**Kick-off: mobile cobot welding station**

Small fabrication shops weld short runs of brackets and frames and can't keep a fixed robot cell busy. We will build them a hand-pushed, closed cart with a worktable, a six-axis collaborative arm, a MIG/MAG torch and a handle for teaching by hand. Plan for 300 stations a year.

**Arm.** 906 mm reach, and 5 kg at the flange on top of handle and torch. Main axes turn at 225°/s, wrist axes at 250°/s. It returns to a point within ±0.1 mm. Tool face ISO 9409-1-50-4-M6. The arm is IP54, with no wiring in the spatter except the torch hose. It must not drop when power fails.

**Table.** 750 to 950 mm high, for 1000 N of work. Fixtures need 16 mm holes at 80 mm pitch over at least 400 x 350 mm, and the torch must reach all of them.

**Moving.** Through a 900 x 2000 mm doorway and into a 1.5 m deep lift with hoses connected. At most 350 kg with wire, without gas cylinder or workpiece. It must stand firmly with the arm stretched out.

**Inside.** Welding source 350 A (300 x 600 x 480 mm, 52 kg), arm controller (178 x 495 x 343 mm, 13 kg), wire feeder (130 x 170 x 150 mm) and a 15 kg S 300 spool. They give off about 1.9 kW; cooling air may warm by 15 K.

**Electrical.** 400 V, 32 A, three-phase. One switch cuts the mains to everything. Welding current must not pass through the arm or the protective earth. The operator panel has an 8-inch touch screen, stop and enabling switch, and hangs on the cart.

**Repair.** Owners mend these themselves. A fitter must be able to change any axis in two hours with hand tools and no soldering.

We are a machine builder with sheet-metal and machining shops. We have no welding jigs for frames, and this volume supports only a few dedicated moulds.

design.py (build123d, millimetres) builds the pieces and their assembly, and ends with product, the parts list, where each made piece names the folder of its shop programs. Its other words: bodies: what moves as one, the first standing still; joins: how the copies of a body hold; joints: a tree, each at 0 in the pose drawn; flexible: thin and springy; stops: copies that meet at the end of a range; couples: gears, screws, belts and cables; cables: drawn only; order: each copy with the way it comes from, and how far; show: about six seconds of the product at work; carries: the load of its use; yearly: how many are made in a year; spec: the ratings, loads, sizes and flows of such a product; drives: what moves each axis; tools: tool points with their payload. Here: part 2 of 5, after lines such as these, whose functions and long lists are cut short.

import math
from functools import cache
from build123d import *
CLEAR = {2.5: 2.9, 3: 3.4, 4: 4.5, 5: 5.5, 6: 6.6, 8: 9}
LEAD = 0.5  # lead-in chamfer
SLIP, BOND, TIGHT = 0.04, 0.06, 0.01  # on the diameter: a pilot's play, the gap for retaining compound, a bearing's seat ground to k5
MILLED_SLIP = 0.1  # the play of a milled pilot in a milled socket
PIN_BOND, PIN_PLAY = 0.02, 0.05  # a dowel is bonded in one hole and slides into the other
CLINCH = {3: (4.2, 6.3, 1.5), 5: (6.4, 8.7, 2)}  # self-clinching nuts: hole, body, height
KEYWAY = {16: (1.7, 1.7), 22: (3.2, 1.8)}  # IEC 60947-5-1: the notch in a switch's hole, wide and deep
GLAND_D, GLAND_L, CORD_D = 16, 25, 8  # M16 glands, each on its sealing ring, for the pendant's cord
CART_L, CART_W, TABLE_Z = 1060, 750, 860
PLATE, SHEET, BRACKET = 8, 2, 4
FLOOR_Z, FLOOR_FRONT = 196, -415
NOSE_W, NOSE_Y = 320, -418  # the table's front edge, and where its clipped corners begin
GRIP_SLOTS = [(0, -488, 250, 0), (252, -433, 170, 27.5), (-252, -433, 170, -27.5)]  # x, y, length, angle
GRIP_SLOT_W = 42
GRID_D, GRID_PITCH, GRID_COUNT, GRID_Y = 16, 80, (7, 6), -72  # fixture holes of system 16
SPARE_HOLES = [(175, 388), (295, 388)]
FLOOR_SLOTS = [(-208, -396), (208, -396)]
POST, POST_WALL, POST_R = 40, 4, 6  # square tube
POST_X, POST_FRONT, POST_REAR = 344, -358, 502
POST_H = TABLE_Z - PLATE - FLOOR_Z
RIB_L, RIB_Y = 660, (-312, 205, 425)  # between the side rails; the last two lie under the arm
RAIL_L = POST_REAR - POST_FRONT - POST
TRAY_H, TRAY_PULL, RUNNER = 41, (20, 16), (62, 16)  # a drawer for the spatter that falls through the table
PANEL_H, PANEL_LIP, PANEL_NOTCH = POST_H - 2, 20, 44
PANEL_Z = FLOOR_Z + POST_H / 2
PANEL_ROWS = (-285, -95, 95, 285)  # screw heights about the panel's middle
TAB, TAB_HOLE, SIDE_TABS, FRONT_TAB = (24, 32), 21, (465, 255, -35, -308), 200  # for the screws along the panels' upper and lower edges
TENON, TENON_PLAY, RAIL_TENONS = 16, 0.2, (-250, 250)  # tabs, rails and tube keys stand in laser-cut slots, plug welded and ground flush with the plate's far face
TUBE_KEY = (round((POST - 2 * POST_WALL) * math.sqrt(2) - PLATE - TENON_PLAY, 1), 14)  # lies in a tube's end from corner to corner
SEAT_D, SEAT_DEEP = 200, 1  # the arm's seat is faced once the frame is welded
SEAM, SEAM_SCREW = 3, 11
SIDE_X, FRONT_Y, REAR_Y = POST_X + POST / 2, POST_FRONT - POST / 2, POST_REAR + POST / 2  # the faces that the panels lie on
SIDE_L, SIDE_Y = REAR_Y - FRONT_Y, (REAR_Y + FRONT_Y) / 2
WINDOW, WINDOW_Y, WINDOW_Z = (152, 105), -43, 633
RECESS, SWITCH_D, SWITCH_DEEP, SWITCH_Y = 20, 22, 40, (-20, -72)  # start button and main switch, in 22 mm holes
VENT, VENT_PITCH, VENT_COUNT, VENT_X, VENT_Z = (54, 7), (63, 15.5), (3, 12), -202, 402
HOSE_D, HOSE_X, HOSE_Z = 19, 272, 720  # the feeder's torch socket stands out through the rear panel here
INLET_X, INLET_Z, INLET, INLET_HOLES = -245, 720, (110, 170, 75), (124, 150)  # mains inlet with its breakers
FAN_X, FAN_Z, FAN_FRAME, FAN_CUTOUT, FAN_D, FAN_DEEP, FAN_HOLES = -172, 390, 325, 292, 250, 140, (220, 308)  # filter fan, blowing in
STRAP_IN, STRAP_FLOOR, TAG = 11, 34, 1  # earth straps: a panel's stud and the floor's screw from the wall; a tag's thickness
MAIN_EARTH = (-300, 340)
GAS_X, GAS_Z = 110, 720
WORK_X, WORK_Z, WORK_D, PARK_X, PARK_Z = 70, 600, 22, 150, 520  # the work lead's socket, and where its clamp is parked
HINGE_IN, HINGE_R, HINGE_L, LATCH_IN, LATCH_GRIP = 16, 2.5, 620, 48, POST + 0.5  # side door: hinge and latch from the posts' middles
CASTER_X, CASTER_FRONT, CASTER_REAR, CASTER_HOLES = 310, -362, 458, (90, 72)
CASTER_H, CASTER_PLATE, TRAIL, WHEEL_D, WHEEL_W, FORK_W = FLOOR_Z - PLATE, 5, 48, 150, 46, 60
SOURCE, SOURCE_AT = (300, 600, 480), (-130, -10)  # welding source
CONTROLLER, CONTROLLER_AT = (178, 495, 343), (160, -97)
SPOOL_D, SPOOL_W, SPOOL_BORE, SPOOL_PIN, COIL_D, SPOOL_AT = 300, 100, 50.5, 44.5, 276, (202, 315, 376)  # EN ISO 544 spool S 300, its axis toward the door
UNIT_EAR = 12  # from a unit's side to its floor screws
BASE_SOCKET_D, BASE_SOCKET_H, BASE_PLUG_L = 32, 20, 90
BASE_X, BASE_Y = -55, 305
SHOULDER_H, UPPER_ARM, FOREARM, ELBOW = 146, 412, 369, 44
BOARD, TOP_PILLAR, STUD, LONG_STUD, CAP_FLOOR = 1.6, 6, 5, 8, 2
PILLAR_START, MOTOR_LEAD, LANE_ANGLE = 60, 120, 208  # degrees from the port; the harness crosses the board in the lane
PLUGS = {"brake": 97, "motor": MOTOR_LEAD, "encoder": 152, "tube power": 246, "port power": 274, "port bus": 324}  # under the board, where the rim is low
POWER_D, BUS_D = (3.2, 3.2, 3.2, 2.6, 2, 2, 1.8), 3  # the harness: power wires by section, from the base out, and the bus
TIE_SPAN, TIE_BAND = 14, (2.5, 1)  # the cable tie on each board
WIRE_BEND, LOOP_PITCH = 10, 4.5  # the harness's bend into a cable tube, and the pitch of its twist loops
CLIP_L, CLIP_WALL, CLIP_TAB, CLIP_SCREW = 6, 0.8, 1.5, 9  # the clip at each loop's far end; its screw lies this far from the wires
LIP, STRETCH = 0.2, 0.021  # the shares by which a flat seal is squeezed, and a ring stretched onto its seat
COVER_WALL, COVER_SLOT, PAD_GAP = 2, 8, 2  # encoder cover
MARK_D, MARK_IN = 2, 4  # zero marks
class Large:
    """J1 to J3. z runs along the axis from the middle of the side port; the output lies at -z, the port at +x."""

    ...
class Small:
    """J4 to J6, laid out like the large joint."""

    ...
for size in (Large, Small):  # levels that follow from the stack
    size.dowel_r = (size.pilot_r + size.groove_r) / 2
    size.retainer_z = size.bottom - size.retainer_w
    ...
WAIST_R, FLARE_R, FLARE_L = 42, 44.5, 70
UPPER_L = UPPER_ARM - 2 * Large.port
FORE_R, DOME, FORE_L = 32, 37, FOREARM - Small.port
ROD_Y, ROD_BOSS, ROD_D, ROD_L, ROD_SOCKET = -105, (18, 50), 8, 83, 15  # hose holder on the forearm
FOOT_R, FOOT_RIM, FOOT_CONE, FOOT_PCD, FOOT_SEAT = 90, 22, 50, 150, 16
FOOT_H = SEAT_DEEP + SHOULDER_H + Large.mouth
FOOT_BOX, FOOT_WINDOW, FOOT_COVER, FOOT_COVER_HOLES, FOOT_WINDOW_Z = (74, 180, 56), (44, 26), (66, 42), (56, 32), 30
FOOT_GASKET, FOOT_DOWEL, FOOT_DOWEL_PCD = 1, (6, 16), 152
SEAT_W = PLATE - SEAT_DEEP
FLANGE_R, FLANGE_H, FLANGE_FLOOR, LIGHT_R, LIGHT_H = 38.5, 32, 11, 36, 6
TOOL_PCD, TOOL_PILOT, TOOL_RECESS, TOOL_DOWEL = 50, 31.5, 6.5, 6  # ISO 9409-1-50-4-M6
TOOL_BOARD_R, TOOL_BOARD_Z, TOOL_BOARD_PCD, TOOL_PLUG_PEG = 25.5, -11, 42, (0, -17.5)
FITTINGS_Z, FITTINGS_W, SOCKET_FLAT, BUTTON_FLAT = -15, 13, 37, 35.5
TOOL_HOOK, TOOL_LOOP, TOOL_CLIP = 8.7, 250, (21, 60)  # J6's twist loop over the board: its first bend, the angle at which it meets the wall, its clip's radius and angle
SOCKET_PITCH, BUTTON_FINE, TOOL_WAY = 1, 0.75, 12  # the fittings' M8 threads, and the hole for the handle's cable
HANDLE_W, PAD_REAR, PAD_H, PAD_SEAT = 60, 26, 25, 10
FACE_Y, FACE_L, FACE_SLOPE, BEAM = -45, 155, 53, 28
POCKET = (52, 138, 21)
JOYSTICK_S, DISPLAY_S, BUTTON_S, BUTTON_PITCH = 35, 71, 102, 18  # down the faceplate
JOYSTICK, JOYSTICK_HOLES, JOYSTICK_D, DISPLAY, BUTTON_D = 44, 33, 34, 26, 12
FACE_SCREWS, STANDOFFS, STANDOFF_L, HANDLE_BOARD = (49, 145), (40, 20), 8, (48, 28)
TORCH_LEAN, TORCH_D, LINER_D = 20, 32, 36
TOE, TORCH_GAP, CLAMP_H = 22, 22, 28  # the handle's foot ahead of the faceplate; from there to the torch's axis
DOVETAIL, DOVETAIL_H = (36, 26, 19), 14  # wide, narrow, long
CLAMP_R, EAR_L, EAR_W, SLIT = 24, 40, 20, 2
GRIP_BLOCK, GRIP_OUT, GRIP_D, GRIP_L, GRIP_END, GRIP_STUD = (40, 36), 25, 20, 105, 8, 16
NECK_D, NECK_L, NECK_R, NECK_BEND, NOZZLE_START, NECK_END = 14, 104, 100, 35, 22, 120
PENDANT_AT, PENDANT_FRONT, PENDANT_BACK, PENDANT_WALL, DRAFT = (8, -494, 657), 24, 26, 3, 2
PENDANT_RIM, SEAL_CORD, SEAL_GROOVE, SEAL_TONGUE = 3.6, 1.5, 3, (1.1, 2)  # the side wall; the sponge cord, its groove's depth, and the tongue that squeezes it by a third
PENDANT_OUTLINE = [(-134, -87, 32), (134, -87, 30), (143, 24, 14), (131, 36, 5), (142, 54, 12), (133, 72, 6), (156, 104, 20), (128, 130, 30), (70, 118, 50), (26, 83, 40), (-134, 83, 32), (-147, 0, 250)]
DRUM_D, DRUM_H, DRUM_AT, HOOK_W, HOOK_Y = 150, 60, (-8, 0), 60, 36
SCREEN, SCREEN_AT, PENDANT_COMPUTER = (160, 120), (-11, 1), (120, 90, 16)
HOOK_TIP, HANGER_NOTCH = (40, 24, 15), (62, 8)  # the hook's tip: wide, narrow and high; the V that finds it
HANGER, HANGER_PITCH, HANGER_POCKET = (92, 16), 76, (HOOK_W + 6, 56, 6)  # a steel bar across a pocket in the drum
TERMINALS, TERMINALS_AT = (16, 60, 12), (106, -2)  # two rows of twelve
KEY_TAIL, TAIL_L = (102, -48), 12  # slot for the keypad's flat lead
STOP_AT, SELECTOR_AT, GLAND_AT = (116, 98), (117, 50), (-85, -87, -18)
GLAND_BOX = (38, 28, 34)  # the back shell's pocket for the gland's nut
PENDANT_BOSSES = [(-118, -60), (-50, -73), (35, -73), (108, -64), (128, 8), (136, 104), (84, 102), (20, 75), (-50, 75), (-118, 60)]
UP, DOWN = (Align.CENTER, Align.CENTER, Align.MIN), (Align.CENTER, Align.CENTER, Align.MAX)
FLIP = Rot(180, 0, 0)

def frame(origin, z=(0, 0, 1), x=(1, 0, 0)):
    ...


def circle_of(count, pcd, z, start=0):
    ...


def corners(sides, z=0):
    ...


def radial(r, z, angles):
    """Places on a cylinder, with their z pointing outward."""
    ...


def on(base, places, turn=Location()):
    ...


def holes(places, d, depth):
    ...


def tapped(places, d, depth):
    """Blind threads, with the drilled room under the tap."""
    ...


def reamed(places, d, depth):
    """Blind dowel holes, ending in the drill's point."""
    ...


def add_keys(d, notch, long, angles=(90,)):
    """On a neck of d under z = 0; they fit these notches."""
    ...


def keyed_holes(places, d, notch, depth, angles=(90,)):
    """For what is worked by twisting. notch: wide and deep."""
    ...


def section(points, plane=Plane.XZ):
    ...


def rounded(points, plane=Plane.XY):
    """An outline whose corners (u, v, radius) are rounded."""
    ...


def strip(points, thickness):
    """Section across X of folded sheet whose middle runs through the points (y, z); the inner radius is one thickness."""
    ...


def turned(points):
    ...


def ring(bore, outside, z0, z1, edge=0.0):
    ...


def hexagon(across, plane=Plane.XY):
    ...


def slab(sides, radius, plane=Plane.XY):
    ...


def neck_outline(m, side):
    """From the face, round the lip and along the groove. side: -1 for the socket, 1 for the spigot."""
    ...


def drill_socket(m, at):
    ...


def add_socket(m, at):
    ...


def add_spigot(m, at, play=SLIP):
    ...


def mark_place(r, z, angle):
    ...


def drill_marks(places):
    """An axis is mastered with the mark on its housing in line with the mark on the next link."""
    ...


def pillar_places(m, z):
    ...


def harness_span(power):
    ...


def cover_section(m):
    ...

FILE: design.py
def cover_slots(m):
    """Open at the foot, so that the cover comes down over the brake's and the reader's leads: their places on the bore, and their height."""
    return [Rot(0, 0, PLUGS[name]) * Pos(m.cover_bore / 2 - 1, 0, m.cover_z) for name in ("brake", "encoder")], m.brake_top + 5 - m.cover_z


@cache
def make_encoder_cover(m):
    """Carries the cable tube's upper bearing, and leads the bridge's heat down to the housing."""
    slots, high = cover_slots(m)
    with BuildPart() as cover:
        revolve(section(cover_section(m)), Axis.Z)
        holes(pillar_places(m, m.board_z - m.pillar), CLEAR[3], m.board_z - m.pillar - m.cover_z)
        with Locations(*slots):
            Box(m.plate_d / 2, COVER_SLOT, high, align=(Align.MIN, Align.CENTER, Align.MIN), mode=Mode.SUBTRACT)
    return cover.part


def pad_place(m):
    return Rot(0, 0, MOTOR_LEAD) * Pos(m.pad_r, 0)


@cache
def make_thermal_pad(m):
    """Between the bridge's vias and the cover's lid; drawn before it is squeezed."""
    with BuildPart() as pad:
        extrude(slab(m.pad, 2), (1 + LIP) * PAD_GAP / 2, both=True)
    return pad.part


LANE = Rot(0, 0, LANE_ANGLE)


def notch_r(m):
    return m.plug_r - 6


@cache
def make_drive_board(m):
    with BuildPart() as board:
        Cylinder(m.board_r, BOARD, align=UP)
        Hole(m.board_hole / 2)
        holes(pillar_places(m, BOARD), 3.2, BOARD)
        holes(on(LANE, [Pos(m.tie_r, side * TIE_SPAN / 2, BOARD) for side in (-1, 1)]), 3, BOARD)
        extrude(slab((30, 8), 2, Plane(LANE * Pos(notch_r(m) + 15, -BUS_D / 2))), BOARD, mode=Mode.SUBTRACT)  # the power wires go down here, and loop up to their plug
    return board.part


@cache
def make_cable_tie():
    """Round the harness and through the board, whose underside is z = 0."""
    wide, thick = TIE_BAND
    high = BOARD + POWER_D[0] + 0.2
    with BuildPart() as tie:
        for grow, mode in ((2 * thick, Mode.ADD), (0, Mode.SUBTRACT)):
            extrude(slab((TIE_SPAN - thick + grow, high + grow), 0.4 + grow / 2, Plane.YZ * Pos(0, high / 2)), wide / 2, both=True, mode=mode)
        with Locations((0, -TIE_SPAN / 2, BOARD + 0.5)):
            Box(4, 4, high - BOARD + 0.5, align=(Align.CENTER, Align.MAX, Align.MIN))
    return tie.part


# ---------------------------------------------------------------- Links
UPPER_ENDS = [Location(), frame((0, 0, UPPER_L), (0, 0, -1))]
ELBOW_END = frame((ELBOW, 0, 0), (1, 0, 0), (0, 1, 0))
WRIST_END = frame((0, -FORE_L, 0), (0, 1, 0))
ROD_SEAT = Pos(0, ROD_Y, ROD_BOSS[1])
ROD_LOCK = ROD_SEAT * frame((0, ROD_D / 2, -7), (0, 1, 0))  # the set screw's tip
FOOT_TOP = Pos(0, 0, FOOT_H)
FOOT_BOLTS = circle_of(4, FOOT_PCD, FOOT_SEAT, 45)
FOOT_DOWELS = circle_of(2, FOOT_DOWEL_PCD, 0)
FOOT_MARK, ELBOW_MARK = FOOT_TOP * mark_place(Large.end_r, -MARK_IN, 90), ELBOW_END * mark_place(Large.end_r - 1.5, -MARK_IN, 0)
FOOT_FACES = [frame((0, side * FOOT_BOX[1] / 2, FOOT_WINDOW_Z), (0, side, 0), (-side, 0, 0)) for side in (-1, 1)]
FOOT_EARTH = frame((2 - FOOT_BOX[0] / 2, -FOOT_BOX[1] / 2 + 14, 42), (-1, 0, 0), (0, 1, 0))


@cache
def upper_arm_skin():
    r, start = Large.port_r, 2 * Large.neck_l
    collar = start + 2
    with BuildPart() as skin:
        with BuildSketch(Plane.XZ):
            with BuildLine():
                Polyline((r, collar), (r, start), (0, start), (0, UPPER_L - start), (r, UPPER_L - start), (r, UPPER_L - collar))
                Spline((r, collar), (FLARE_R, FLARE_L), (WAIST_R, UPPER_L / 2), (FLARE_R, UPPER_L - FLARE_L), (r, UPPER_L - collar))
            make_face()
        revolve(axis=Axis.Z)
    return skin.part


@cache
def upper_arm_room():
    throat, waist = Large.throat_r, WAIST_R - 4.5
    half = [(throat, -30), (throat, 14), (throat + 11, 24), (waist + 2, FLARE_L), (waist, UPPER_L / 2 - 30)]
    return turned([(0, -30), *half, *[(r, UPPER_L - z) for r, z in half[::-1]], (0, UPPER_L + 30)])


@cache
def make_upper_arm():
    with BuildPart() as arm:
        add(upper_arm_skin())
        add(upper_arm_room(), mode=Mode.SUBTRACT)
        for end in UPPER_ENDS:
            add_spigot(Large, end)
    return arm.part


@cache
def forearm_skin():
    start = 2 * Small.neck_l - FORE_L
    collar = start + 1
    with BuildPart() as skin:
        with BuildSketch():  # the domed elbow
            with BuildLine():
                Polyline((-DOME, 0), (ELBOW, 0), (ELBOW, Large.end_r - 1))
                Spline((ELBOW, Large.end_r - 1), (5, 48), (-24, 32), (-DOME, 0), tangents=((-1, -0.08), (0, -1)))
            make_face()
        revolve(axis=Axis.X)
        with BuildSketch():  # the tube, flaring to the wrist
            with BuildLine():
                Polyline((FORE_R, collar + 70), (FORE_R, 0), (0, 0), (0, start), (Small.port_r, start), (Small.port_r, collar))
                TangentArc((FORE_R, collar + 70), (Small.port_r, collar), tangent=(0, -1))
            make_face()
        revolve(axis=Axis.Y)
        fillet([e for e in skin.edges().filter_by(GeomType.BSPLINE) if e.bounding_box().size.Z > 1], 10)
        with Locations(ROD_SEAT):
            Cone(ROD_BOSS[0] / 2 + 1.5, ROD_BOSS[0] / 2, ROD_BOSS[1] - FORE_R + 3, align=DOWN)
        fillet(skin.edges(Select.LAST).filter_by(GeomType.BSPLINE), 3)
    return skin.part


@cache
def forearm_room():
    dome, tube = 42, FORE_R - 4
    with BuildPart() as room:
        with BuildSketch():
            with BuildLine():
                Polyline((5 - DOME, 0), (ELBOW + 45, 0), (ELBOW + 45, Large.throat_r), (ELBOW - 5, Large.throat_r), (ELBOW - 10, dome + 5), (12, dome))
                Spline((12, dome), (-20, 29), (5 - DOME, 0), tangents=((-1, -0.2), (0, -1)))
            make_face()
        revolve(axis=Axis.X)
        with Locations(WRIST_END):
            add(turned([(0, -35), (Small.throat_r, -35), (Small.throat_r, 11), (tube + 3, 19), (tube, 50), (tube, FORE_L), (0, FORE_L)]))
    return room.part


@cache
def make_forearm():
    with BuildPart() as arm:
        add(forearm_skin())
        add(forearm_room(), mode=Mode.SUBTRACT)
        add_socket(Large, ELBOW_END)
        add_spigot(Small, WRIST_END, MILLED_SLIP)
        drill_marks([ELBOW_MARK])
        reamed([ROD_SEAT], ROD_D + PIN_PLAY, ROD_SOCKET)
        holes([ROD_LOCK * Pos(0, 0, 7)], 4, 8)
    return arm.part


@cache
def foot_skin():
    with BuildPart() as skin:
        revolve(section([(0, 0), (FOOT_R, 0), (FOOT_R - 1, FOOT_RIM), (Large.end_r + 0.5, FOOT_CONE), (Large.end_r - 0.2, FOOT_H), (0, FOOT_H)]), Axis.Z)
        extrude(slab((FOOT_BOX[0] + 2, FOOT_BOX[1] + 8), 4), FOOT_BOX[2], taper=DRAFT)  # the connector boxes, front and rear
    return skin.part


@cache
def foot_room():
    return turned([(0, -10), (64, -10), (62, 18), (46, 40), (45, FOOT_H - 12), (Large.throat_r + 0.1, FOOT_H - 5), (Large.throat_r, FOOT_H), (Large.throat_r - 0.6, FOOT_H + 30), (0, FOOT_H + 30)])


@cache
def make_foot():
    with BuildPart() as foot:
        add(foot_skin())
        add(foot_room(), mode=Mode.SUBTRACT)
        add_socket(Large, FOOT_TOP)
        drill_marks([FOOT_MARK])
        reamed(on(Location(), FOOT_DOWELS, FLIP), FOOT_DOWEL[0] + PIN_PLAY, FOOT_DOWEL[1] - SEAT_W + 1)
        holes(FOOT_BOLTS, CLEAR[8], FOOT_SEAT)
        holes(on(Pos(0, 0, FOOT_CONE), FOOT_BOLTS), 18, FOOT_CONE)
        for face in FOOT_FACES:
            with Locations(face):
                Box(FOOT_BOX[0] + 20, 2 * FOOT_H, 5, align=UP, mode=Mode.SUBTRACT)
            extrude(slab(FOOT_WINDOW, 7, Plane(face)), -52, mode=Mode.SUBTRACT)
            tapped(on(face, corners(FOOT_COVER_HOLES)), 3, 7.5)
        holes([FOOT_EARTH * FLIP], 10, 3)
        tapped([FOOT_EARTH], 4, 7.5)
    return foot.part


@cache
def make_foot_cover():
    with BuildPart() as cover:
        extrude(slab(FOOT_COVER, 3), SHEET)
        holes(corners(FOOT_COVER_HOLES, SHEET), CLEAR[3], SHEET)
    return cover.part


@cache
def make_foot_gasket():
    with BuildPart() as gasket:
        extrude(slab(FOOT_COVER, 3), FOOT_GASKET)
        extrude(slab(FOOT_WINDOW, 7), FOOT_GASKET, mode=Mode.SUBTRACT)
        holes(corners(FOOT_COVER_HOLES, FOOT_GASKET), CLEAR[3], FOOT_GASKET)
    return gasket.part


def rod_section():
    """The plain end stands in the forearm's boss, so that no thread is bent; M6 with a relief at the top."""
    return [(0, -ROD_SOCKET), (ROD_D / 2, -ROD_SOCKET, LEAD), (ROD_D / 2, ROD_L), (2.3, ROD_L), (2.3, ROD_L + 2), (3, ROD_L + 2), (3, ROD_L + 8, 0.8), (0, ROD_L + 8)]


@cache
def make_hose_rod():
    return turned(rod_section())


HOSE_CLAMP_Z, HOSE_CLAMP_W, HOSE_SLEEVE = 20, 18, (23, 22)  # the eye's height and width; the bright sleeve behind it, across and long


@cache
def make_hose_clamp():
    with BuildPart() as clamp:
        Cylinder(5.5, 10, align=UP)
        with Locations(frame((0, 0, HOSE_CLAMP_Z), (0, 1, 0))):
            Cylinder(HOSE_D / 2 + 3, HOSE_CLAMP_W)
            with Locations((HOSE_D / 2 + 7, 0), (-HOSE_D / 2 - 7, 0)):
                Box(12, 7, HOSE_CLAMP_W)
            Cylinder(HOSE_D / 2 + 0.5, HOSE_CLAMP_W, mode=Mode.SUBTRACT)
        holes([FLIP], 6, 9)
    return clamp.part


@cache
def make_hose_sleeve():
    """Clamped on the hose, so that the loop to the torch can't draw it through the eye."""
    return ring(HOSE_D, HOSE_SLEEVE[0], 0, HOSE_SLEEVE[1], LEAD)


# ---------------------------------------------------------------- Tool flange (origin on its shoulder)
TOOL_FACE = Pos(0, 0, -FLANGE_H)
TOOL_BOLTS = circle_of(4, TOOL_PCD, 0, 45)
TOOL_PIN = Pos(0, -TOOL_PCD / 2, 0)
TOOL_PILLARS = circle_of(3, TOOL_BOARD_PCD, FLANGE_FLOOR - FLANGE_H, 0)
LIGHT_HOLES = radial(LIGHT_R, -LIGHT_H / 2, range(30, 360, 60))
SOCKET_FACE, BUTTON_FACE = frame((0, -SOCKET_FLAT, FITTINGS_Z), (0, -1, 0)), frame((0, BUTTON_FLAT, FITTINGS_Z), (0, 1, 0))
TOOL_SOCKET = [SOCKET_FACE]
TOOL_MARK = mark_place(FLANGE_R, -LIGHT_H - MARK_IN, 180)
TOOL_BUTTONS = on(BUTTON_FACE, [Pos(-7, 0), Pos(7, 0)])  # drag and record


def tool_flange_section():
    floor, way = FLANGE_FLOOR - FLANGE_H, TOOL_WAY / 2
    return [(way, TOOL_RECESS - FLANGE_H, LEAD), (TOOL_PILOT / 2, TOOL_RECESS - FLANGE_H), (TOOL_PILOT / 2, -FLANGE_H, LEAD), (FLANGE_R, -FLANGE_H, 1), (FLANGE_R, -LIGHT_H), (LIGHT_R, -LIGHT_H), (LIGHT_R, 0, 0.3),
            *neck_outline(Small, -1)[::-1], (Small.pilot_r, Small.neck_l, LEAD), (Small.pilot_r, floor), (way, floor, LEAD)]


@cache
def make_tool_flange():
    with BuildPart() as flange:
        revolve(section(tool_flange_section()), Axis.Z)
        drill_socket(Small, Location())
        drill_marks([TOOL_MARK])
        holes(on(TOOL_FACE, TOOL_BOLTS, FLIP), 6, FLANGE_FLOOR)
        reamed([TOOL_FACE * TOOL_PIN * FLIP], TOOL_DOWEL + PIN_BOND, 7)
        tapped(TOOL_PILLARS, 3, 6.5)
        holes(LIGHT_HOLES, 4, LIGHT_R - Small.pilot_r + 0.5)
        with Locations(SOCKET_FACE, BUTTON_FACE):
            Box(FLANGE_R, FITTINGS_W, 5, align=UP, mode=Mode.SUBTRACT)
        holes(TOOL_SOCKET + TOOL_BUTTONS, 8, 13)
    return flange.part


def light_ring_section():
    inside = LIGHT_R + 0.05
    return [(inside, -LIGHT_H, 0.3), (FLANGE_R + 0.5, -LIGHT_H, 0.3), (FLANGE_R + 0.5, 0, 0.3), (inside, 0, 0.3)]


@cache
def make_light_ring():
    return turned(light_ring_section())


@cache
def make_tool_board():
    with BuildPart() as board:
        Cylinder(TOOL_BOARD_R, BOARD, align=UP)
        holes(circle_of(3, TOOL_BOARD_PCD, BOARD), 3.2, BOARD)
        holes([Pos(*TOOL_PLUG_PEG, BOARD)], 3, BOARD)
        Hole(4)
    return board.part


TOOL_LOOP_Z = Small.web_z - Small.mouth - WIRE_BEND


@cache
def make_tool_clip():
    """Stuck to the flange's wall, where J6's twist loop ends"""
    (r, _), span, thick = TOOL_CLIP, harness_span(POWER_D[-1]), BUS_D + 0.2
    inner, low, high = r - span / 2 - CLIP_WALL, TOOL_LOOP_Z - thick / 2 - CLIP_WALL, TOOL_LOOP_Z + thick / 2 + CLIP_WALL
    plane, arc = Plane.XZ.rotated((0, 0, -8)), 16
    with BuildPart() as clip:
        revolve(section([(inner, low), (Small.pilot_r, low), (Small.pilot_r, high), (inner, high)], plane), Axis.Z, arc)
        revolve(slab((span, thick), 1, plane * Pos(r, TOOL_LOOP_Z)), Axis.Z, arc, mode=Mode.SUBTRACT)
    return clip.part


@cache
def make_tool_socket():
    """M8 panel socket, eight ways."""
    return turned([(0, -10), (4, -10, 0.5), (4, 0), (5.5, 0), (5.5, 6, 0.5), (4, 6), (4, 3), (0, 3)])


@cache
def make_tool_button():
    return turned([(0, -10), (4, -10, 0.5), (4, 0), (5.5, 0), (5.5, 1.5, 0.4), (3.5, 1.5), (3.5, 2.5, 0.3), (0, 2.5)])


# ---------------------------------------------------------------- Teaching handle (origin on the flange's face)
FACE_TOP = frame((0, FACE_Y, 0)) * Rot(FACE_SLOPE, 0, 0)  # the faceplate's outer face; -y runs down it
FACE_END = (FACE_TOP * Pos(0, -FACE_L - 3, 0)).position
TORCH = Pos(FACE_END) * Rot(TORCH_LEAN, 0, 0) * Pos(0, -TOE - TORCH_GAP, 0)  # on the torch's axis, level with the clamp's top
FACE_SCREW_PLACES = on(Pos(0, -FACE_L / 2, 0), corners(FACE_SCREWS))
JOYSTICK_SCREWS = on(Pos(0, -JOYSTICK_S, 0), corners((JOYSTICK_HOLES, JOYSTICK_HOLES)))
STANDOFF_PLACES = on(Pos(0, -DISPLAY_S, 0), corners(STANDOFFS))
BUTTONS = [Pos(column * BUTTON_PITCH, -BUTTON_S - row * BUTTON_PITCH, 0) for column, rows in ((-1, (0, 1, 2)), (0, (0.5, 1.5)), (1, (0, 1, 2))) for row in rows]
RELEASE = Pos(0, TORCH_GAP + DOVETAIL[2] / 2, 0)
RELEASE_SEAT = 6.5
GRIP_SCREWS = [Pos(0, TORCH_GAP + y, 7 - CLAMP_H) for y in (12, 23)]
PINCH_SCREWS = [frame((EAR_W / 2, 7 - EAR_L, z), (1, 0, 0), (0, 1, 0)) for z in (-7.5, 7.5 - CLAMP_H)]
GRIP_AT = Pos(-HANDLE_W / 2 - GRIP_OUT, TORCH_GAP + 4, 0)
WIRE_WAY = Pos(0, -44, -23) * Rot(103, 0, 0)  # from the pocket to the flange


def side_holes(side):
    return [at * frame((side * HANDLE_W / 2, 0, 0), (side, 0, 0), (0, 1, 0)) for at in GRIP_SCREWS]


def handle_outline():
    """The body from the side: (y, z, radius)."""
    point = lambda base, y, z: tuple((base * Pos(0, y, z)).position)[1:]
    slope, lean = math.radians(FACE_SLOPE), math.radians(FACE_SLOPE - TORCH_LEAN)
    seat_top = (FACE_Y + SHEET / math.sin(slope), 0)
    seat_end = point(TORCH, TORCH_GAP + TOE + SHEET / math.sin(lean), 0)
    heel = point(TORCH, TORCH_GAP + TOE + BEAM / math.sin(lean) - CLAMP_H / math.tan(lean), -CLAMP_H)
    knee = (FACE_Y + BEAM / math.sin(slope) - PAD_H / math.tan(slope), -PAD_H)
    return [(PAD_REAR, 0, 0), (*seat_top, 0), (*seat_end, 0), (*point(TORCH, TORCH_GAP, 0), 0), (*point(TORCH, TORCH_GAP, -CLAMP_H), 0), (*heel, 6), (*knee, 25), (PAD_REAR, -PAD_H, 4)]


def dovetail_outline(play):
    """From above, in the torch's frame, with the shoulder that it stands on."""
    wide, narrow, long = DOVETAIL
    half = [(CLAMP_R - 2, TORCH_GAP - 8, 0), (CLAMP_R - 2, TORCH_GAP, 0), (narrow / 2 - play, TORCH_GAP, 4.4 - 4 * play), (wide / 2 - play, TORCH_GAP + long - play, 3.5)]
    return half + [(-x, y, r) for x, y, r in half[::-1]]


@cache
def make_handle_body():
    with BuildPart() as body:
        extrude(rounded(handle_outline(), Plane.YZ), HANDLE_W / 2, both=True)
        revolve(section([(0, 0), ((TOOL_PILOT - SLIP) / 2, 0), ((TOOL_PILOT - SLIP) / 2, 3), (0, 3)]), Axis.Z)
        extrude(slab(POCKET, 6, Plane(FACE_TOP * Pos(0, -FACE_L / 2, -SHEET))), -POCKET[2], mode=Mode.SUBTRACT)
        extrude(rounded(dovetail_outline(0), Plane(TORCH)), DOVETAIL_H, dir=-Plane(TORCH).z_dir, mode=Mode.SUBTRACT)
        holes(TOOL_BOLTS, CLEAR[6], PAD_SEAT)
        holes(on(Pos(0, 0, -PAD_SEAT), TOOL_BOLTS), 11, 2 * PAD_H)
        holes([TOOL_PIN], TOOL_DOWEL + PIN_PLAY, 7)
        holes([Pos(0, 0, 3)], 16, 21)
        holes([WIRE_WAY], 7, 42)
        tapped(on(FACE_TOP * Pos(0, 0, -SHEET), FACE_SCREW_PLACES), 3, 7.5)
        holes([TORCH * RELEASE * Pos(0, 0, -DOVETAIL_H)], 6, CLAMP_H - DOVETAIL_H)
        tapped(on(TORCH, side_holes(-1) + side_holes(1)), 5, 13)  # the grip goes on either side
    return body.part


@cache
def make_faceplate():
    """Its outer face is z = 0."""
    with BuildPart() as plate:
        with BuildSketch():
            with Locations((0, -FACE_L / 2)):
                RectangleRounded(HANDLE_W, FACE_L - 1, 2)
            with Locations((0, -JOYSTICK_S)):
                Circle(JOYSTICK_D / 2 + 0.5, mode=Mode.SUBTRACT)
            with Locations((0, -DISPLAY_S)):
                RectangleRounded(DISPLAY, DISPLAY, 2, mode=Mode.SUBTRACT)
        extrude(amount=-SHEET)
        holes(BUTTONS, BUTTON_D + 0.2, SHEET)
        holes(FACE_SCREW_PLACES, CLEAR[3], SHEET)
        holes(JOYSTICK_SCREWS + STANDOFF_PLACES, CLINCH[3][0], SHEET)
    return plate.part


@cache
def make_joystick():
    """Square flange, bellows, ribbed twist knob with a button in its end."""
    with BuildPart() as stick:
        extrude(slab((JOYSTICK, JOYSTICK), 3), 4)
        revolve(section([(0, -14), (JOYSTICK_D / 2, -14, 1), (JOYSTICK_D / 2, 4), (19, 4), (19, 9, 1.5), (14, 11), (16, 15, 1), (11, 18), (13, 22, 1), (8, 26), (8, 31), (14, 31, 1), (12, 56, 2.5), (5, 57), (5, 59, 0.8), (0, 59)]), Axis.Z)
        with Locations(*[Rot(0, 0, a) * Pos(13.4, 0, 43) * Rot(0, -4.5, 0) for a in range(0, 360, 30)]):
            Box(1.6, 2, 19, mode=Mode.SUBTRACT)
        holes(corners((JOYSTICK_HOLES, JOYSTICK_HOLES), 4), CLEAR[3], 4)
    return stick.part


@cache
def make_handle_button():
    """Steel push button for a 12 mm hole."""
    return turned([(0, -16), (4, -16), (4, -12), (BUTTON_D / 2, -12, 0.5), (BUTTON_D / 2, 0), (7, 0), (7, 0.5), (5.2, 1.8), (4.6, 1.8), (4.6, 1), (4.3, 1), (4.3, 3, 0.3), (0, 3)])


@cache
def make_standoff():
    return ring(3, CLINCH[3][0], 0, STANDOFF_L)


@cache
def make_handle_board():
    with BuildPart() as board:
        extrude(slab(HANDLE_BOARD, 2), BOARD)
        holes(corners(STANDOFFS, BOARD), 3.2, BOARD)
    return board.part


@cache
def make_handle_display():
    with BuildPart() as display:
        Box(DISPLAY + 3, DISPLAY + 2, 2.5, align=DOWN)
        extrude(slab((DISPLAY - 0.6, DISPLAY - 0.6), 2), 1.2)
    return display.part


def clamp_outline():
    """The collar from above, with its ears."""
    with BuildSketch() as sketch:
        Circle(CLAMP_R)
        Rectangle(2 * CLAMP_R, TORCH_GAP, align=(Align.CENTER, Align.MIN))
        Rectangle(EAR_W, EAR_L, align=(Align.CENTER, Align.MAX))
        with Locations((0, TORCH_GAP)):
            Rectangle(2 * CLAMP_R, CLAMP_R, align=(Align.CENTER, Align.MIN), mode=Mode.SUBTRACT)
        fillet([v for v in sketch.vertices() if abs(abs(v.X) - EAR_W / 2) < 0.01 and v.Y > -CLAMP_R], 4.5)
        fillet(sketch.vertices().group_by(Axis.Y)[0], 2)
    return sketch.sketch


@cache
def make_torch_clamp():
    with BuildPart() as clamp:
        extrude(clamp_outline(), CLAMP_H, dir=(0, 0, -1))
        extrude(rounded(dovetail_outline(0.05)), DOVETAIL_H, dir=(0, 0, -1))
        holes([Location()], LINER_D, CLAMP_H)
        with Locations((0, 0, 0)):
            Box(SLIT, EAR_L, CLAMP_H, align=(Align.CENTER, Align.MAX, Align.MAX), mode=Mode.SUBTRACT)
        holes([RELEASE], 11, RELEASE_SEAT)
        holes([RELEASE], CLEAR[6], DOVETAIL_H)
        holes(PINCH_SCREWS, CLEAR[5], EAR_W / 2)
        holes(PINCH_SCREWS, 5, EAR_W)
    return clamp.part


def liner_section():
    inside, outside = TORCH_D / 2, (LINER_D - SLIP) / 2
    return [(inside, -CLAMP_H, LEAD), (outside, -CLAMP_H, LEAD), (outside, 0), (outside + 2, 0), (outside + 2, 2, 0.3), (inside, 2, LEAD)]


@cache
def make_torch_liner():
    """Slit bush that keeps the welding current out of the arm."""
    with BuildPart() as liner:
        revolve(section(liner_section()), Axis.Z)
        Box(SLIT, LINER_D, 3 * CLAMP_H, align=(Align.CENTER, Align.MAX, Align.CENTER), mode=Mode.SUBTRACT)
    return liner.part


TORCH_TOP = 143
NOZZLE = Pos(0, NECK_R, -NECK_L) * Rot(NECK_BEND, 0, 0) * Pos(0, -NECK_R, 0)  # where the neck's bend ends
TIP = NOZZLE * Pos(0, 0, -NECK_END)


@cache
def make_torch():
    """The barrel, with the ring where the hose goes in."""
    r = TORCH_D / 2 - 0.02
    return turned([(0, -CLAMP_H), (r, -CLAMP_H), (r, 16), (r - 1.5, 17), (r - 1.5, 20), (r, 21), (r, 60), (13, TORCH_TOP - 9), (r, TORCH_TOP - 5), (r, TORCH_TOP, 1), (0, TORCH_TOP)])


@cache
def make_torch_neck():
    """With its fluted nut, and the insulator at its end."""
    with BuildPart() as neck:
        revolve(section([(0, -NECK_L), (NECK_D / 2, -NECK_L), (NECK_D / 2, -68), (13, -66), (13, -60), (19.5, -58, 1.5), (19.5, -36, 1.5), (17.5, -35), (17.5, -CLAMP_H), (0, -CLAMP_H)]), Axis.Z)
        with Locations((0, 0, -47)), PolarLocations(21, 8):
            Cylinder(3, 22, mode=Mode.SUBTRACT)
        with BuildSketch(Plane.XY.offset(-NECK_L)):
            Circle(NECK_D / 2)
        revolve(axis=Axis((0, NECK_R, -NECK_L), (1, 0, 0)), revolution_arc=NECK_BEND)
        with Locations(NOZZLE):
            Cylinder(NECK_D / 2, NOZZLE_START, align=DOWN)
    return neck.part


@cache
def make_gas_nozzle():
    """With its two rings, and the contact tip inside."""
    top, end = -NOZZLE_START, -NECK_END
    return turned([(0, top), (9, top, 1), (9, top - 18), (8.3, top - 19), (8.3, end + 52), (9, end + 51), (9, end + 46), (8.3, end + 45), (8.3, end + 24), (7, end), (6, end), (6.8, end + 24), (3, end + 24), (2.5, end), (0, end)])


def grip_block_plane():
    return Plane(Pos(-(HANDLE_W + GRIP_BLOCK[0]) / 2, TORCH_GAP + 11, 0))

@cache
def make_grip_block():
    with BuildPart() as block:
        extrude(slab(GRIP_BLOCK, 3, grip_block_plane()), -CLAMP_H)
        outer = on(Location(), side_holes(-1), Pos(0, 0, GRIP_BLOCK[0]))
        holes(outer, CLEAR[5], GRIP_BLOCK[0])
        holes(outer, 9.5, 6)
        tapped([GRIP_AT], 8, GRIP_STUD + 1)
    return block.part


def grip_section():
    return [(0, -GRIP_STUD), (4, -GRIP_STUD, 1), (4, -2.5), (3.1, -2.5), (3.1, 0), (GRIP_D / 2, 0), (GRIP_D / 2, GRIP_L), (0, GRIP_L)]


@cache
def make_grip():
    with BuildPart() as grip:
        revolve(section(grip_section()), Axis.Z)
        fillet(grip.edges().filter_by(GeomType.CIRCLE).sort_by(Axis.Z)[-1], GRIP_END)
    return grip.part


# ---------------------------------------------------------------- Pendant
def pendant_outline(inset):
    with BuildSketch() as sketch:
        add(rounded(PENDANT_OUTLINE))
        if inset:
            offset(amount=-inset)
    return sketch.sketch


def pendant_body(depth, edge, hollow=False):
    """One half from the parting to depth, drafted, with its far edge rounded; or the room inside it."""
    with BuildPart() as body:
        extrude(pendant_outline(PENDANT_RIM * hollow), depth - PENDANT_WALL * hollow, dir=(0, 0, 1), taper=DRAFT)
        fillet(body.faces().sort_by(Axis.Z)[-1].edges(), edge - PENDANT_RIM * hollow)
    return body.part


def seam_band(wide, high):
    """Round the middle of the side wall, from the parting up."""
    with BuildPart() as band:
        extrude(pendant_outline((PENDANT_RIM - wide) / 2), high, dir=(0, 0, 1))
        extrude(pendant_outline((PENDANT_RIM + wide) / 2), high, dir=(0, 0, 1), mode=Mode.SUBTRACT)
    return band.part


def gland_box(hollow=False):
    """Its outer wall runs on from the shell's, and gives the gland a flat seat well clear of the seam."""
    (w, h, deep), inset = GLAND_BOX, PENDANT_RIM * hollow
    with BuildPart() as box:
        extrude(slab((w - 2 * inset, h - 2 * inset), 7 - inset, Plane(Pos(GLAND_AT[0], GLAND_AT[1] + h / 2) * FLIP)), deep - PENDANT_WALL * hollow, taper=DRAFT)
        fillet(box.faces().sort_by(Axis.Z)[0].edges(), 1 if hollow else 4)
    return box.part


PENDANT_EDGE = 9
BOSS_PLACES = [Pos(*at) for at in PENDANT_BOSSES]
DRUM_FLOOR = -PENDANT_BACK - DRUM_H
GLAND = Pos(*GLAND_AT[:2]) * Rot(90 + DRAFT, 0, 0) * Pos(0, GLAND_AT[2])  # on the back shell's drafted wall
HANGER_AT = Pos(DRUM_AT[0], HOOK_Y + HANGER[1] / 2, DRUM_FLOOR)
HANGER_SCREWS = [Pos(side * HANGER_PITCH / 2, 0) for side in (-1, 1)]
ENABLE = Pos(105, -10, -PENDANT_BACK) * FLIP  # three-position enabling switch
BRAKE_RELEASE = Pos(-112, 0, -PENDANT_BACK) * FLIP


@cache
def pendant_front_skin():
    return pendant_body(PENDANT_FRONT, PENDANT_EDGE)


@cache
def make_pendant_front():
    with BuildPart() as shell:
        add(pendant_front_skin())
        add(pendant_body(PENDANT_FRONT, PENDANT_EDGE, True), mode=Mode.SUBTRACT)
        add(seam_band(SEAL_CORD, SEAL_GROOVE), mode=Mode.SUBTRACT)
        with Locations(*BOSS_PLACES):
            Cone(3, 3.4, PENDANT_FRONT - 1, align=UP)
            Cone(1.25, 1.15, 12, align=UP, mode=Mode.SUBTRACT)
        extrude(slab(SCREEN, 2, Plane(Pos(*SCREEN_AT, PENDANT_FRONT))), -PENDANT_WALL, mode=Mode.SUBTRACT)
        keyed_holes([Pos(*STOP_AT, PENDANT_FRONT), Pos(*SELECTOR_AT, PENDANT_FRONT)], 16.2, KEYWAY[16], PENDANT_WALL)
        extrude(slab((2, 14), 0.9, Plane(Pos(*KEY_TAIL, PENDANT_FRONT))), -PENDANT_WALL, mode=Mode.SUBTRACT)
    return shell.part


@cache
def make_pendant_seal():
    """Sponge cord, glued into a ring; it lies on the groove's floor, and is drawn before the tongue squeezes it"""
    path = (Pos(0, 0, SEAL_GROOVE - SEAL_CORD / 2) * pendant_outline(PENDANT_RIM / 2)).wire()
    with BuildPart() as seal:
        with BuildSketch(Plane(path @ 0, z_dir=path % 0)):
            Circle(SEAL_CORD / 2 - 0.01)
        sweep(path=path)
    return seal.part


def hanger_pocket(wall=0.0):
    """The closed pocket that the hook's tip enters, or its outside."""
    w, h, deep = HANGER_POCKET
    plane = Plane(HANGER_AT * Pos(0, HANGER[1] / 2 + 2 - h / 2))
    return extrude(slab((w + 2 * wall, h + 2 * wall), 2 + wall, plane), deep + wall, taper=DRAFT, mode=Mode.PRIVATE)


@cache
def pendant_back_skin():
    with BuildPart() as skin:
        add(mirror(pendant_body(PENDANT_BACK, PENDANT_EDGE), Plane.XY, mode=Mode.PRIVATE))
        add(gland_box())
        with Locations(DRUM_AT):
            add(turned([(0, DRUM_FLOOR), (DRUM_D / 2 - 3, DRUM_FLOOR, 4), (DRUM_D / 2, 1 - PENDANT_BACK), (0, 1 - PENDANT_BACK)]))
        with Locations(*on(Pos(0, 0, -PENDANT_WALL), BOSS_PLACES)):
            Cone(3.8, 3.2, PENDANT_BACK, align=DOWN, mode=Mode.SUBTRACT)
        add(hanger_pocket(), mode=Mode.SUBTRACT)
        with Locations(*on(HANGER_AT, HANGER_SCREWS)):
            Cone(1.25, 1.15, 9, align=UP, mode=Mode.SUBTRACT)
    return skin.part


@cache
def pendant_back_moulding():
    """The gland's hole is drilled afterwards."""
    wall = PENDANT_WALL
    with BuildPart() as room:
        add(mirror(pendant_body(PENDANT_BACK, PENDANT_EDGE, True), Plane.XY, mode=Mode.PRIVATE))
        add(gland_box(True))
        with Locations(DRUM_AT):
            add(turned([(0, DRUM_FLOOR + wall), (DRUM_D / 2 - 3 - wall, DRUM_FLOOR + wall, 2.6), (DRUM_D / 2 - wall, wall + 1 - PENDANT_BACK), (0, wall + 1 - PENDANT_BACK)]))
        with Locations(*BOSS_PLACES):
            Cone(5.6, 5, PENDANT_BACK, align=DOWN, mode=Mode.SUBTRACT)
        add(hanger_pocket(wall), mode=Mode.SUBTRACT)
        with Locations(*on(HANGER_AT, HANGER_SCREWS)):
            Cone(3.5, 3.2, 11, align=UP, mode=Mode.SUBTRACT)
    with BuildPart() as shell:
        add(pendant_back_skin())
        add(room.part, mode=Mode.SUBTRACT)
        add(seam_band(*SEAL_TONGUE))
        holes(BOSS_PLACES, 3.2, wall)
        holes([ENABLE, BRAKE_RELEASE], 16.2, wall)
    return shell.part


@cache
def make_pendant_back():
    with BuildPart() as shell:
        add(pendant_back_moulding())
        holes([GLAND], GLAND_D + 0.2, PENDANT_RIM + 1)
    return shell.part


@cache
def make_pendant_hanger():
    with BuildPart() as hanger:
        with BuildSketch():
            SlotOverall(*HANGER)
            for side in (-1, 1):  # the horns of the V
                foot, mouth, low = HOOK_TIP[0] / 2 + 0.5, HANGER_NOTCH[0] / 2, -HANGER[1] / 2
                Polygon(*[(side * x, y) for x, y in ((foot, 0), (foot, low), (mouth, low - HANGER_NOTCH[1]), (mouth + 5, low - HANGER_NOTCH[1]), (HANGER[0] / 2 - 2, 0))][::side], align=None)
        extrude(amount=-SHEET)
        holes(HANGER_SCREWS, CLEAR[3], SHEET)
    return hanger.part


@cache
def make_pendant_screen():
    """8-inch touch screen with its computer behind it; the glass stands in the window."""
    with BuildPart() as screen:
        Box(SCREEN[0] + 20, SCREEN[1] + 16, 7, align=DOWN)
        Box(*PENDANT_COMPUTER, align=DOWN)
        extrude(slab((SCREEN[0] - 0.6, SCREEN[1] - 0.6), 2), PENDANT_WALL)
    return screen.part


@cache
def make_terminals():
    with BuildPart() as block:
        extrude(slab(TERMINALS, 1), -TERMINALS[2])
    return block.part


KEYS = [(-103, 49 - 19.5 * k) for k in range(6)] + [(-71 + 17.5 * k, -68.5) for k in range(8)] + [(x, 63 - 14.4 * k) for x in (79, 94) for k in range(10)] + [(115, 15 - 17 * k) for k in range(4)]
KEYPAD_OUTLINE = [(-116, -77, 12), (126, -77, 22), (126, 27, 6), (104, 32, 4), (104, 73, 6), (-116, 73, 12)]


def keypad_sheet():
    with BuildSketch() as sketch:
        add(rounded(KEYPAD_OUTLINE))
        with Locations(SCREEN_AT):
            RectangleRounded(*SCREEN, 2, mode=Mode.SUBTRACT)
    return sketch.sketch


def key_outlines(play):
    with BuildSketch() as sketch:
        with Locations(*KEYS):
            RectangleRounded(11.5 + play, 10.5 + play, 3)
    return sketch.sketch


@cache
def make_key_mat():
    """The switch membrane, with its domed keys and its tail."""
    with BuildPart() as mat:
        extrude(keypad_sheet(), 0.4, dir=(0, 0, 1))
        extrude(key_outlines(0), 2)
        with Locations(KEY_TAIL):
            Box(0.4, 10, TAIL_L, align=DOWN)
    return mat.part


@cache
def make_key_overlay():
    with BuildPart() as overlay:
        extrude(keypad_sheet(), 0.8, dir=(0, 0, 1))
        extrude(key_outlines(0.6), 0.8, mode=Mode.SUBTRACT)
    return overlay.part


@cache
def make_stop_button():
    """Mushroom emergency stop, two opening contacts, for a 16 mm hole."""
    with BuildPart() as button:
        revolve(section([(0, -30), (7, -30), (7, -12), (8, -12), (8, 0), (11, 0), (11, 4), (8, 5), (8, 10), (15, 11), (15, 17, 2), (0, 20)]), Axis.Z)
        add_keys(16, KEYWAY[16], PENDANT_WALL - 0.2)
    return button.part


@cache
def make_selector(d, deep, wall):
    """Rotary switch with a bar knob, for a notched hole of d."""
    with BuildPart() as switch:
        revolve(section([(0, -deep), (d / 2 - 1, -deep), (d / 2 - 1, -12), (d / 2, -12), (d / 2, 0), (0.68 * d, 0), (0.68 * d, 0.3 * d, 1), (0, 0.3 * d)]), Axis.Z)
        extrude(slab((0.3 * d, 1.2 * d), 1.5), 0.85 * d)
        add_keys(d, KEYWAY[d], wall - 0.2)
    return switch.part


@cache
def make_push_button(d, deep, head):
    return turned([(0, -deep), (d / 2 - 1, -deep), (d / 2 - 1, -12), (d / 2, -12), (d / 2, 0), (0.68 * d, 0), (0.68 * d, 0.35 * d), (head / 2, 0.4 * d), (head / 2, 0.7 * d, 2), (0, 0.8 * d)])


@cache
def make_gland():
    with BuildPart() as gland:
        revolve(section([(0, -8), (GLAND_D / 2, -8), (GLAND_D / 2, 3.5), (7.6, 3.5), (7.6, 5.5), (10.6, 5.5), (10.6, 19), (7.6, GLAND_L), (0, GLAND_L)]), Axis.Z)
        extrude(hexagon(19), 3.5)
        Hole(CORD_D / 2 + 0.1)
    return gland.part


# ---------------------------------------------------------------- Cart
# The frame is slotted together, so that it needs no jig, and welded. Only then are its threads tapped, those for each wall through one template
# from the floor's edge, and the arm's seat is faced, drilled and reamed; so the weld's pull is in none of them.
# A wall's frame lies on the posts: x along it, y up, z outward.
LEFT = frame((-SIDE_X, SIDE_Y, PANEL_Z), (-1, 0, 0), (0, -1, 0))
RIGHT = frame((SIDE_X, SIDE_Y, PANEL_Z), (1, 0, 0), (0, 1, 0))
FRONT = frame((0, FRONT_Y, PANEL_Z), (0, -1, 0))
REAR = frame((0, REAR_Y, PANEL_Z), (0, 1, 0), (-1, 0, 0))
OUTSIDE = Pos(0, 0, SHEET)
SIDE_COLUMN = (SIDE_L - POST) / 2  # a post's middle, on a side wall
HINGE_X = HINGE_IN - SIDE_COLUMN
DOOR_COLUMN = HINGE_X + 18
WINDOW_AT = Pos(SIDE_Y - WINDOW_Y, WINDOW_Z - PANEL_Z)
SWITCHES = [Pos(WINDOW_Y - y, 3, SHEET - RECESS) for y in SWITCH_Y]
HOOK_TOP = PENDANT_AT[2] + HOOK_Y - PANEL_Z
HOOK_ROWS = (PANEL_ROWS[2], HOOK_TOP - 19)
HOOK_SCREWS = [Pos(side * SEAM_SCREW, y) for side in (-1, 1) for y in HOOK_ROWS]
REST_AT = Pos(PENDANT_AT[0] + STOP_AT[0], PENDANT_AT[2] + STOP_AT[1] - PANEL_Z)  # backs the hung pendant right behind its stop button
REST_L, REST_D = FRONT_Y - SHEET - PENDANT_AT[1] - PENDANT_BACK, 20
HOSE_AT, INLET_AT, GAS_AT, FAN_AT, WORK_AT, PARK_AT = (Pos(-x, z - PANEL_Z) for x, z in ((HOSE_X, HOSE_Z), (INLET_X, INLET_Z), (GAS_X, GAS_Z), (FAN_X, FAN_Z), (WORK_X, WORK_Z), (PARK_X, PARK_Z)))
LATCH_AT = Pos(SIDE_COLUMN - LATCH_IN, 0)
HINGE_AT = Pos(HINGE_X, 0, SHEET + HINGE_R)
CORD_AT = Pos(PENDANT_AT[0] + DRUM_AT[0] - 75, PENDANT_AT[2] - DRUM_D / 2 - 4 - PANEL_Z)  # the pendant's cord
CASTERS = [Pos(side * CASTER_X, y, CASTER_H) for y in (CASTER_FRONT, CASTER_REAR) for side in (-1, 1)]
CASTER_SCREWS = [Pos(at.position.X, at.position.Y) * hole for at in CASTERS for hole in corners(CASTER_HOLES)]
LEDGE_BOLTS = [at for at in CASTER_SCREWS if at.position.Y < FRONT_Y]  # their heads stand on the floor's ledge
AXLE_Z = WHEEL_D / 2 - CASTER_H
SPOOL_STAND = Pos(*SPOOL_AT[:2], FLOOR_Z) * Rot(0, 0, -90)
SPOOL_FOOT = [Pos(x, -40) for x in (-40, 40)]
HUB_SCREWS = [Pos(x, 0) for x in (-18, 18)]
HUB = frame((0, 0, SPOOL_AT[2] - FLOOR_Z), (0, 1, 0))
STRAPS = {"Left panel": (LEFT, 0), "Side door": (RIGHT, -330), "Vent panel": (FRONT, -120), "Front panel": (FRONT, 270), "Rear panel": (REAR, -120)}  # wall, and where along it
TABS = {"Left panel": [SIDE_Y - y for y in SIDE_TABS], "Vent panel": [-FRONT_TAB], "Front panel": [FRONT_TAB]}
TRAY_W = RIB_Y[1] - RIB_Y[0] + POST - 2
TRAY = Pos(0, (RIB_Y[0] + RIB_Y[1]) / 2, TABLE_Z - PLATE - POST - 1 - TRAY_H)
RUNNERS = [TRAY * Rot(0, 0, turn) * Pos(0, TRAY_W / 2 + 1) for turn in (0, 180)]

CORNER_POSTS = [(-POST_X, POST_FRONT), (POST_X, POST_FRONT), (POST_X, POST_REAR), (-POST_X, POST_REAR)]
CENTRE_POSTS = [(0, POST_FRONT), (0, POST_REAR)]
POST_KEYS = [Pos(x, y) * Rot(0, 0, math.copysign(45, x)) for x, y in CORNER_POSTS + CENTRE_POSTS]
RIB_KEYS = [Pos(y - SIDE_Y, 0) * Rot(0, 0, 45) for y in RIB_Y]  # in a rail's frame
RAILS = [frame((x, SIDE_Y, TABLE_Z - PLATE - POST / 2), (1, 0, 0), (0, 1, 0)) for x in (-RIB_L / 2 - PLATE, RIB_L / 2)]
SEAT = Pos(BASE_X, BASE_Y, -SEAT_DEEP)  # in the table's frame


def rows(*columns):
    return [Pos(x, y) for x in columns for y in PANEL_ROWS]


def tab_places(name):
    """In the wall's frame: on the floor and under the table, with y toward the panel's middle."""
    return [Pos(x, side * POST_H / 2) * Rot(0, 0, 90 + 90 * side) for x in TABS.get(name, ()) for side in (-1, 1)]


def tab_screws(name):
    return on(Location(), tab_places(name), Pos(0, TAB_HOLE))


def on_plan(place):
    """A tenon that stands in this place's -y, with its thickness along -z, seen from above."""
    return frame((*tuple((place * Pos(0, 0, -PLATE / 2)).position)[:2], 0), x=Plane(place).x_dir)


def tab_slots():
    return [on_plan(STRAPS[name][0] * at) for name in TABS for at in tab_places(name)[::2]]


def cut_slots(places):
    """For tenons, through a plate that lies under these places."""
    with Locations(*places):
        Box(TENON + TENON_PLAY, PLATE + TENON_PLAY, PLATE, align=DOWN, mode=Mode.SUBTRACT)


def tag_way(name):
    """Along the wall. The tags of the door's strap point at the hinge, so that they face each other when it stands open"""
    return -1 if name == "Side door" else 1


def stud_place(name):
    """In the wall's frame: under a panel's lower lip, pointing up, with x along the tag."""
    return frame((STRAPS[name][1], -PANEL_H / 2, -STRAP_IN), (0, 1, 0), (tag_way(name), 0, 0))


def floor_earths():
    """Where each panel's strap, and last the supply's earth, is screwed to the frame."""
    return [wall * frame((x, -POST_H / 2, -STRAP_FLOOR), (0, 1, 0), (tag_way(name), 0, 0)) for name, (wall, x) in STRAPS.items()] + [Pos(*MAIN_EARTH, FLOOR_Z)]


def unit_feet(sizes):
    return corners((sizes[0] + 2 * UNIT_EAR, sizes[1] - 100))


def floor_threads():
    """M8 for the casters, M6 for what stands on the floor, M5 for the earths."""
    units = on(Pos(*SOURCE_AT), unit_feet(SOURCE)) + on(Pos(*CONTROLLER_AT), unit_feet(CONTROLLER)) + on(Pos(0, 0, -FLOOR_Z) * SPOOL_STAND, SPOOL_FOOT)
    return {8: [at for at in CASTER_SCREWS if at.position.Y > FRONT_Y], 6: units, 5: [Pos(at.position.X, at.position.Y) for at in floor_earths()]}


def table_threads():
    return {8: on(SEAT * Pos(0, 0, -FOOT_SEAT), FOOT_BOLTS), 6: [Pos(*at) for at in SPARE_HOLES]}


def table_dowels():
    return on(SEAT, FOOT_DOWELS)


@cache
def table_blank():
    """As it comes from the laser."""
    half = [(CART_W / 2, CART_L / 2, 20), (CART_W / 2, NOSE_Y, 20), (NOSE_W / 2, -CART_L / 2, 40)]
    with BuildPart() as table:
        with BuildSketch():
            add(rounded([(-x, y, r) for x, y, r in half] + half[::-1]))
            for x, y, length, angle in GRIP_SLOTS:
                with Locations((x, y)):
                    RectangleRounded(length, GRIP_SLOT_W, 8, rotation=angle, mode=Mode.SUBTRACT)
            with Locations((0, GRID_Y)), GridLocations(GRID_PITCH, GRID_PITCH, *GRID_COUNT):
                Circle(GRID_D / 2, mode=Mode.SUBTRACT)
        extrude(amount=-PLATE)
        holes([Pos(BASE_X, BASE_Y)], BASE_SOCKET_D + 0.4, PLATE)
        cut_slots(POST_KEYS + tab_slots() + [on_plan(rail * Pos(x, 0, PLATE)) for rail in RAILS for x in RAIL_TENONS])
    return table.part


@cache
def make_table_top():
    with BuildPart() as table:
        add(table_blank())
        holes([Pos(BASE_X, BASE_Y)], SEAT_D, SEAT_DEEP)
        holes(table_dowels(), FOOT_DOWEL[0] + PIN_BOND, PLATE)
        for d, places in table_threads().items():
            holes(places, d, PLATE)
    return table.part


@cache
def make_floor_plate():
    rear = REAR_Y + 6
    with BuildPart() as floor:
        with BuildSketch():
            with Locations((0, (rear + FLOOR_FRONT) / 2)):
                RectangleRounded(CART_W - 6, rear - FLOOR_FRONT, 12)
            with Locations(*FLOOR_SLOTS):
                SlotOverall(44, PLATE + 1, mode=Mode.SUBTRACT)
        extrude(amount=-PLATE)
        holes(LEDGE_BOLTS, CLEAR[8], PLATE)
        cut_slots(POST_KEYS + tab_slots())
        for d, places in floor_threads().items():
            holes(places, d, PLATE)
    return floor.part


def square_tube(length):
    with BuildPart() as tube:
        with BuildSketch():
            RectangleRounded(POST, POST, POST_R)
            RectangleRounded(POST - 2 * POST_WALL, POST - 2 * POST_WALL, POST_R - POST_WALL, mode=Mode.SUBTRACT)
        extrude(amount=length / 2, both=True)
    return tube.part


POST_FACE = frame((0, -POST / 2, 0), (0, -1, 0))
CORNER_THREADS = on(POST_FACE, rows(0)) + on(Rot(0, 0, -90) * POST_FACE, rows(0))
CENTRE_THREADS = on(POST_FACE, rows(-SEAM_SCREW, SEAM_SCREW) + HOOK_SCREWS[1::2])


@cache
def make_corner_post():
    with BuildPart() as post:
        add(square_tube(POST_H))
        holes(CORNER_THREADS, 4, POST_WALL)
    return post.part


@cache
def make_centre_post():
    with BuildPart() as post:
        add(square_tube(POST_H))
        holes(CENTRE_THREADS, 4, POST_WALL)
    return post.part


@cache
def make_rib():
    return square_tube(RIB_L)


@cache
def make_rail():  # from post to post under the table
    with BuildPart() as rail:
        Box(RAIL_L, POST, PLATE, align=UP)
        with Locations(*[(x, (POST + PLATE) / 2) for x in RAIL_TENONS]):
            Box(TENON, PLATE, PLATE, align=UP)
        cut_slots(on(Pos(0, 0, PLATE), RIB_KEYS))
    return rail.part


@cache
def make_tube_key():
    """Its tenon stands in a plate, and a post or rib is pushed over its blade"""
    half = [(TENON / 2, -PLATE), (TENON / 2, 0), (TUBE_KEY[0] / 2, 0), (TUBE_KEY[0] / 2, TUBE_KEY[1], 3)]
    with BuildPart() as key:
        extrude(section(half + [(-x, *rest) for x, *rest in half[::-1]], Plane.XY), PLATE / 2, both=True)
    return key.part


@cache
def make_panel_tab():
    with BuildPart() as tab:
        Box(*TAB, PLATE, align=(Align.CENTER, Align.MIN, Align.MAX))
        Box(TENON, PLATE, PLATE, align=(Align.CENTER, Align.MAX, Align.MAX))
        holes([Pos(0, TAB_HOLE)], 4, PLATE)
    return tab.part


def floor_of(fold):
    """The middle of a fold's longest leg, and how far the walls that cross it reach each way."""
    (a, _), (b, _) = max(zip(fold, fold[1:]), key=lambda leg: math.dist(*leg))
    return (a + b) / 2, abs(b - a) / 2 - 1.5 * SHEET - 0.2


def add_pan(sides, ends):
    """Sheet folded up both ways from one floor. sides: corners (y, z) of its middle; ends: corners (x, z)."""
    (y, half_y), (x, half_x) = floor_of(sides), floor_of(ends)
    for place, fold, half in ((Pos(x, 0), sides, half_x), (Pos(0, y) * Rot(0, 0, -90), ends, half_y)):
        add(place * extrude(strip(fold, SHEET), half, both=True, mode=Mode.PRIVATE))


TRAY_STOP = RIB_L / 2 + PLATE + SHEET / 2  # the outer wall stands against the rail
TRAY_SIDES = [(side * (TRAY_W - SHEET) / 2, z) for side, z in ((-1, TRAY_H), (-1, SHEET / 2), (1, SHEET / 2), (1, TRAY_H))]
TRAY_ENDS = [(3 - TRAY_STOP, TRAY_H), (3 - TRAY_STOP, SHEET / 2), (TRAY_STOP, SHEET / 2), (TRAY_STOP, TRAY_H + TRAY_PULL[0]), (TRAY_STOP + TRAY_PULL[1], TRAY_H + TRAY_PULL[0])]
RUNNER_FOLD = [(SHEET / 2, RUNNER[0]), (SHEET / 2, -SHEET / 2), (-RUNNER[1], -SHEET / 2)]


@cache
def make_spatter_tray():
    """Its rim lies 1 under ribs and rails, so that it also shuts the table's holes off from the cabinet's air"""
    with BuildPart() as tray:
        add_pan(TRAY_SIDES, TRAY_ENDS)
    return tray.part


@cache
def make_tray_runner():
    with BuildPart() as runner:
        extrude(strip(RUNNER_FOLD, SHEET), RIB_L / 2, both=True)
    return runner.part


PANEL_FOLD = [((PANEL_H - SHEET) / 2, -PANEL_LIP), ((PANEL_H - SHEET) / 2, SHEET / 2), ((SHEET - PANEL_H) / 2, SHEET / 2), ((SHEET - PANEL_H) / 2, -PANEL_LIP)]


def panel(name, x0, x1, notches, screws):
    """Sheet with a lip at top and bottom, cut back for posts and tabs; the lower lip takes the earth stud. notches: middle, half the width."""
    with BuildPart() as sheet:
        with Locations(((x0 + x1) / 2, 0)):
            add(extrude(strip(PANEL_FOLD, SHEET), (x1 - x0) / 2, both=True, mode=Mode.PRIVATE))
        for x, half in notches + [(x, TAB[0] / 2 + 3) for x in TABS.get(name, ())]:
            with Locations((x, PANEL_H / 2), (x, -PANEL_H / 2)):
                Box(2 * half, 5 * SHEET, 3 * PANEL_LIP, mode=Mode.SUBTRACT)
        holes([stud_place(name) * FLIP], 5, SHEET)
        holes(on(OUTSIDE, screws + tab_screws(name)), CLEAR[4] + 0.5, SHEET)
    return sheet.part


def vents(at, count):
    with BuildSketch() as sketch:
        with Locations(at), GridLocations(*VENT_PITCH, *count):
            SlotOverall(*VENT)
    return sketch.sketch
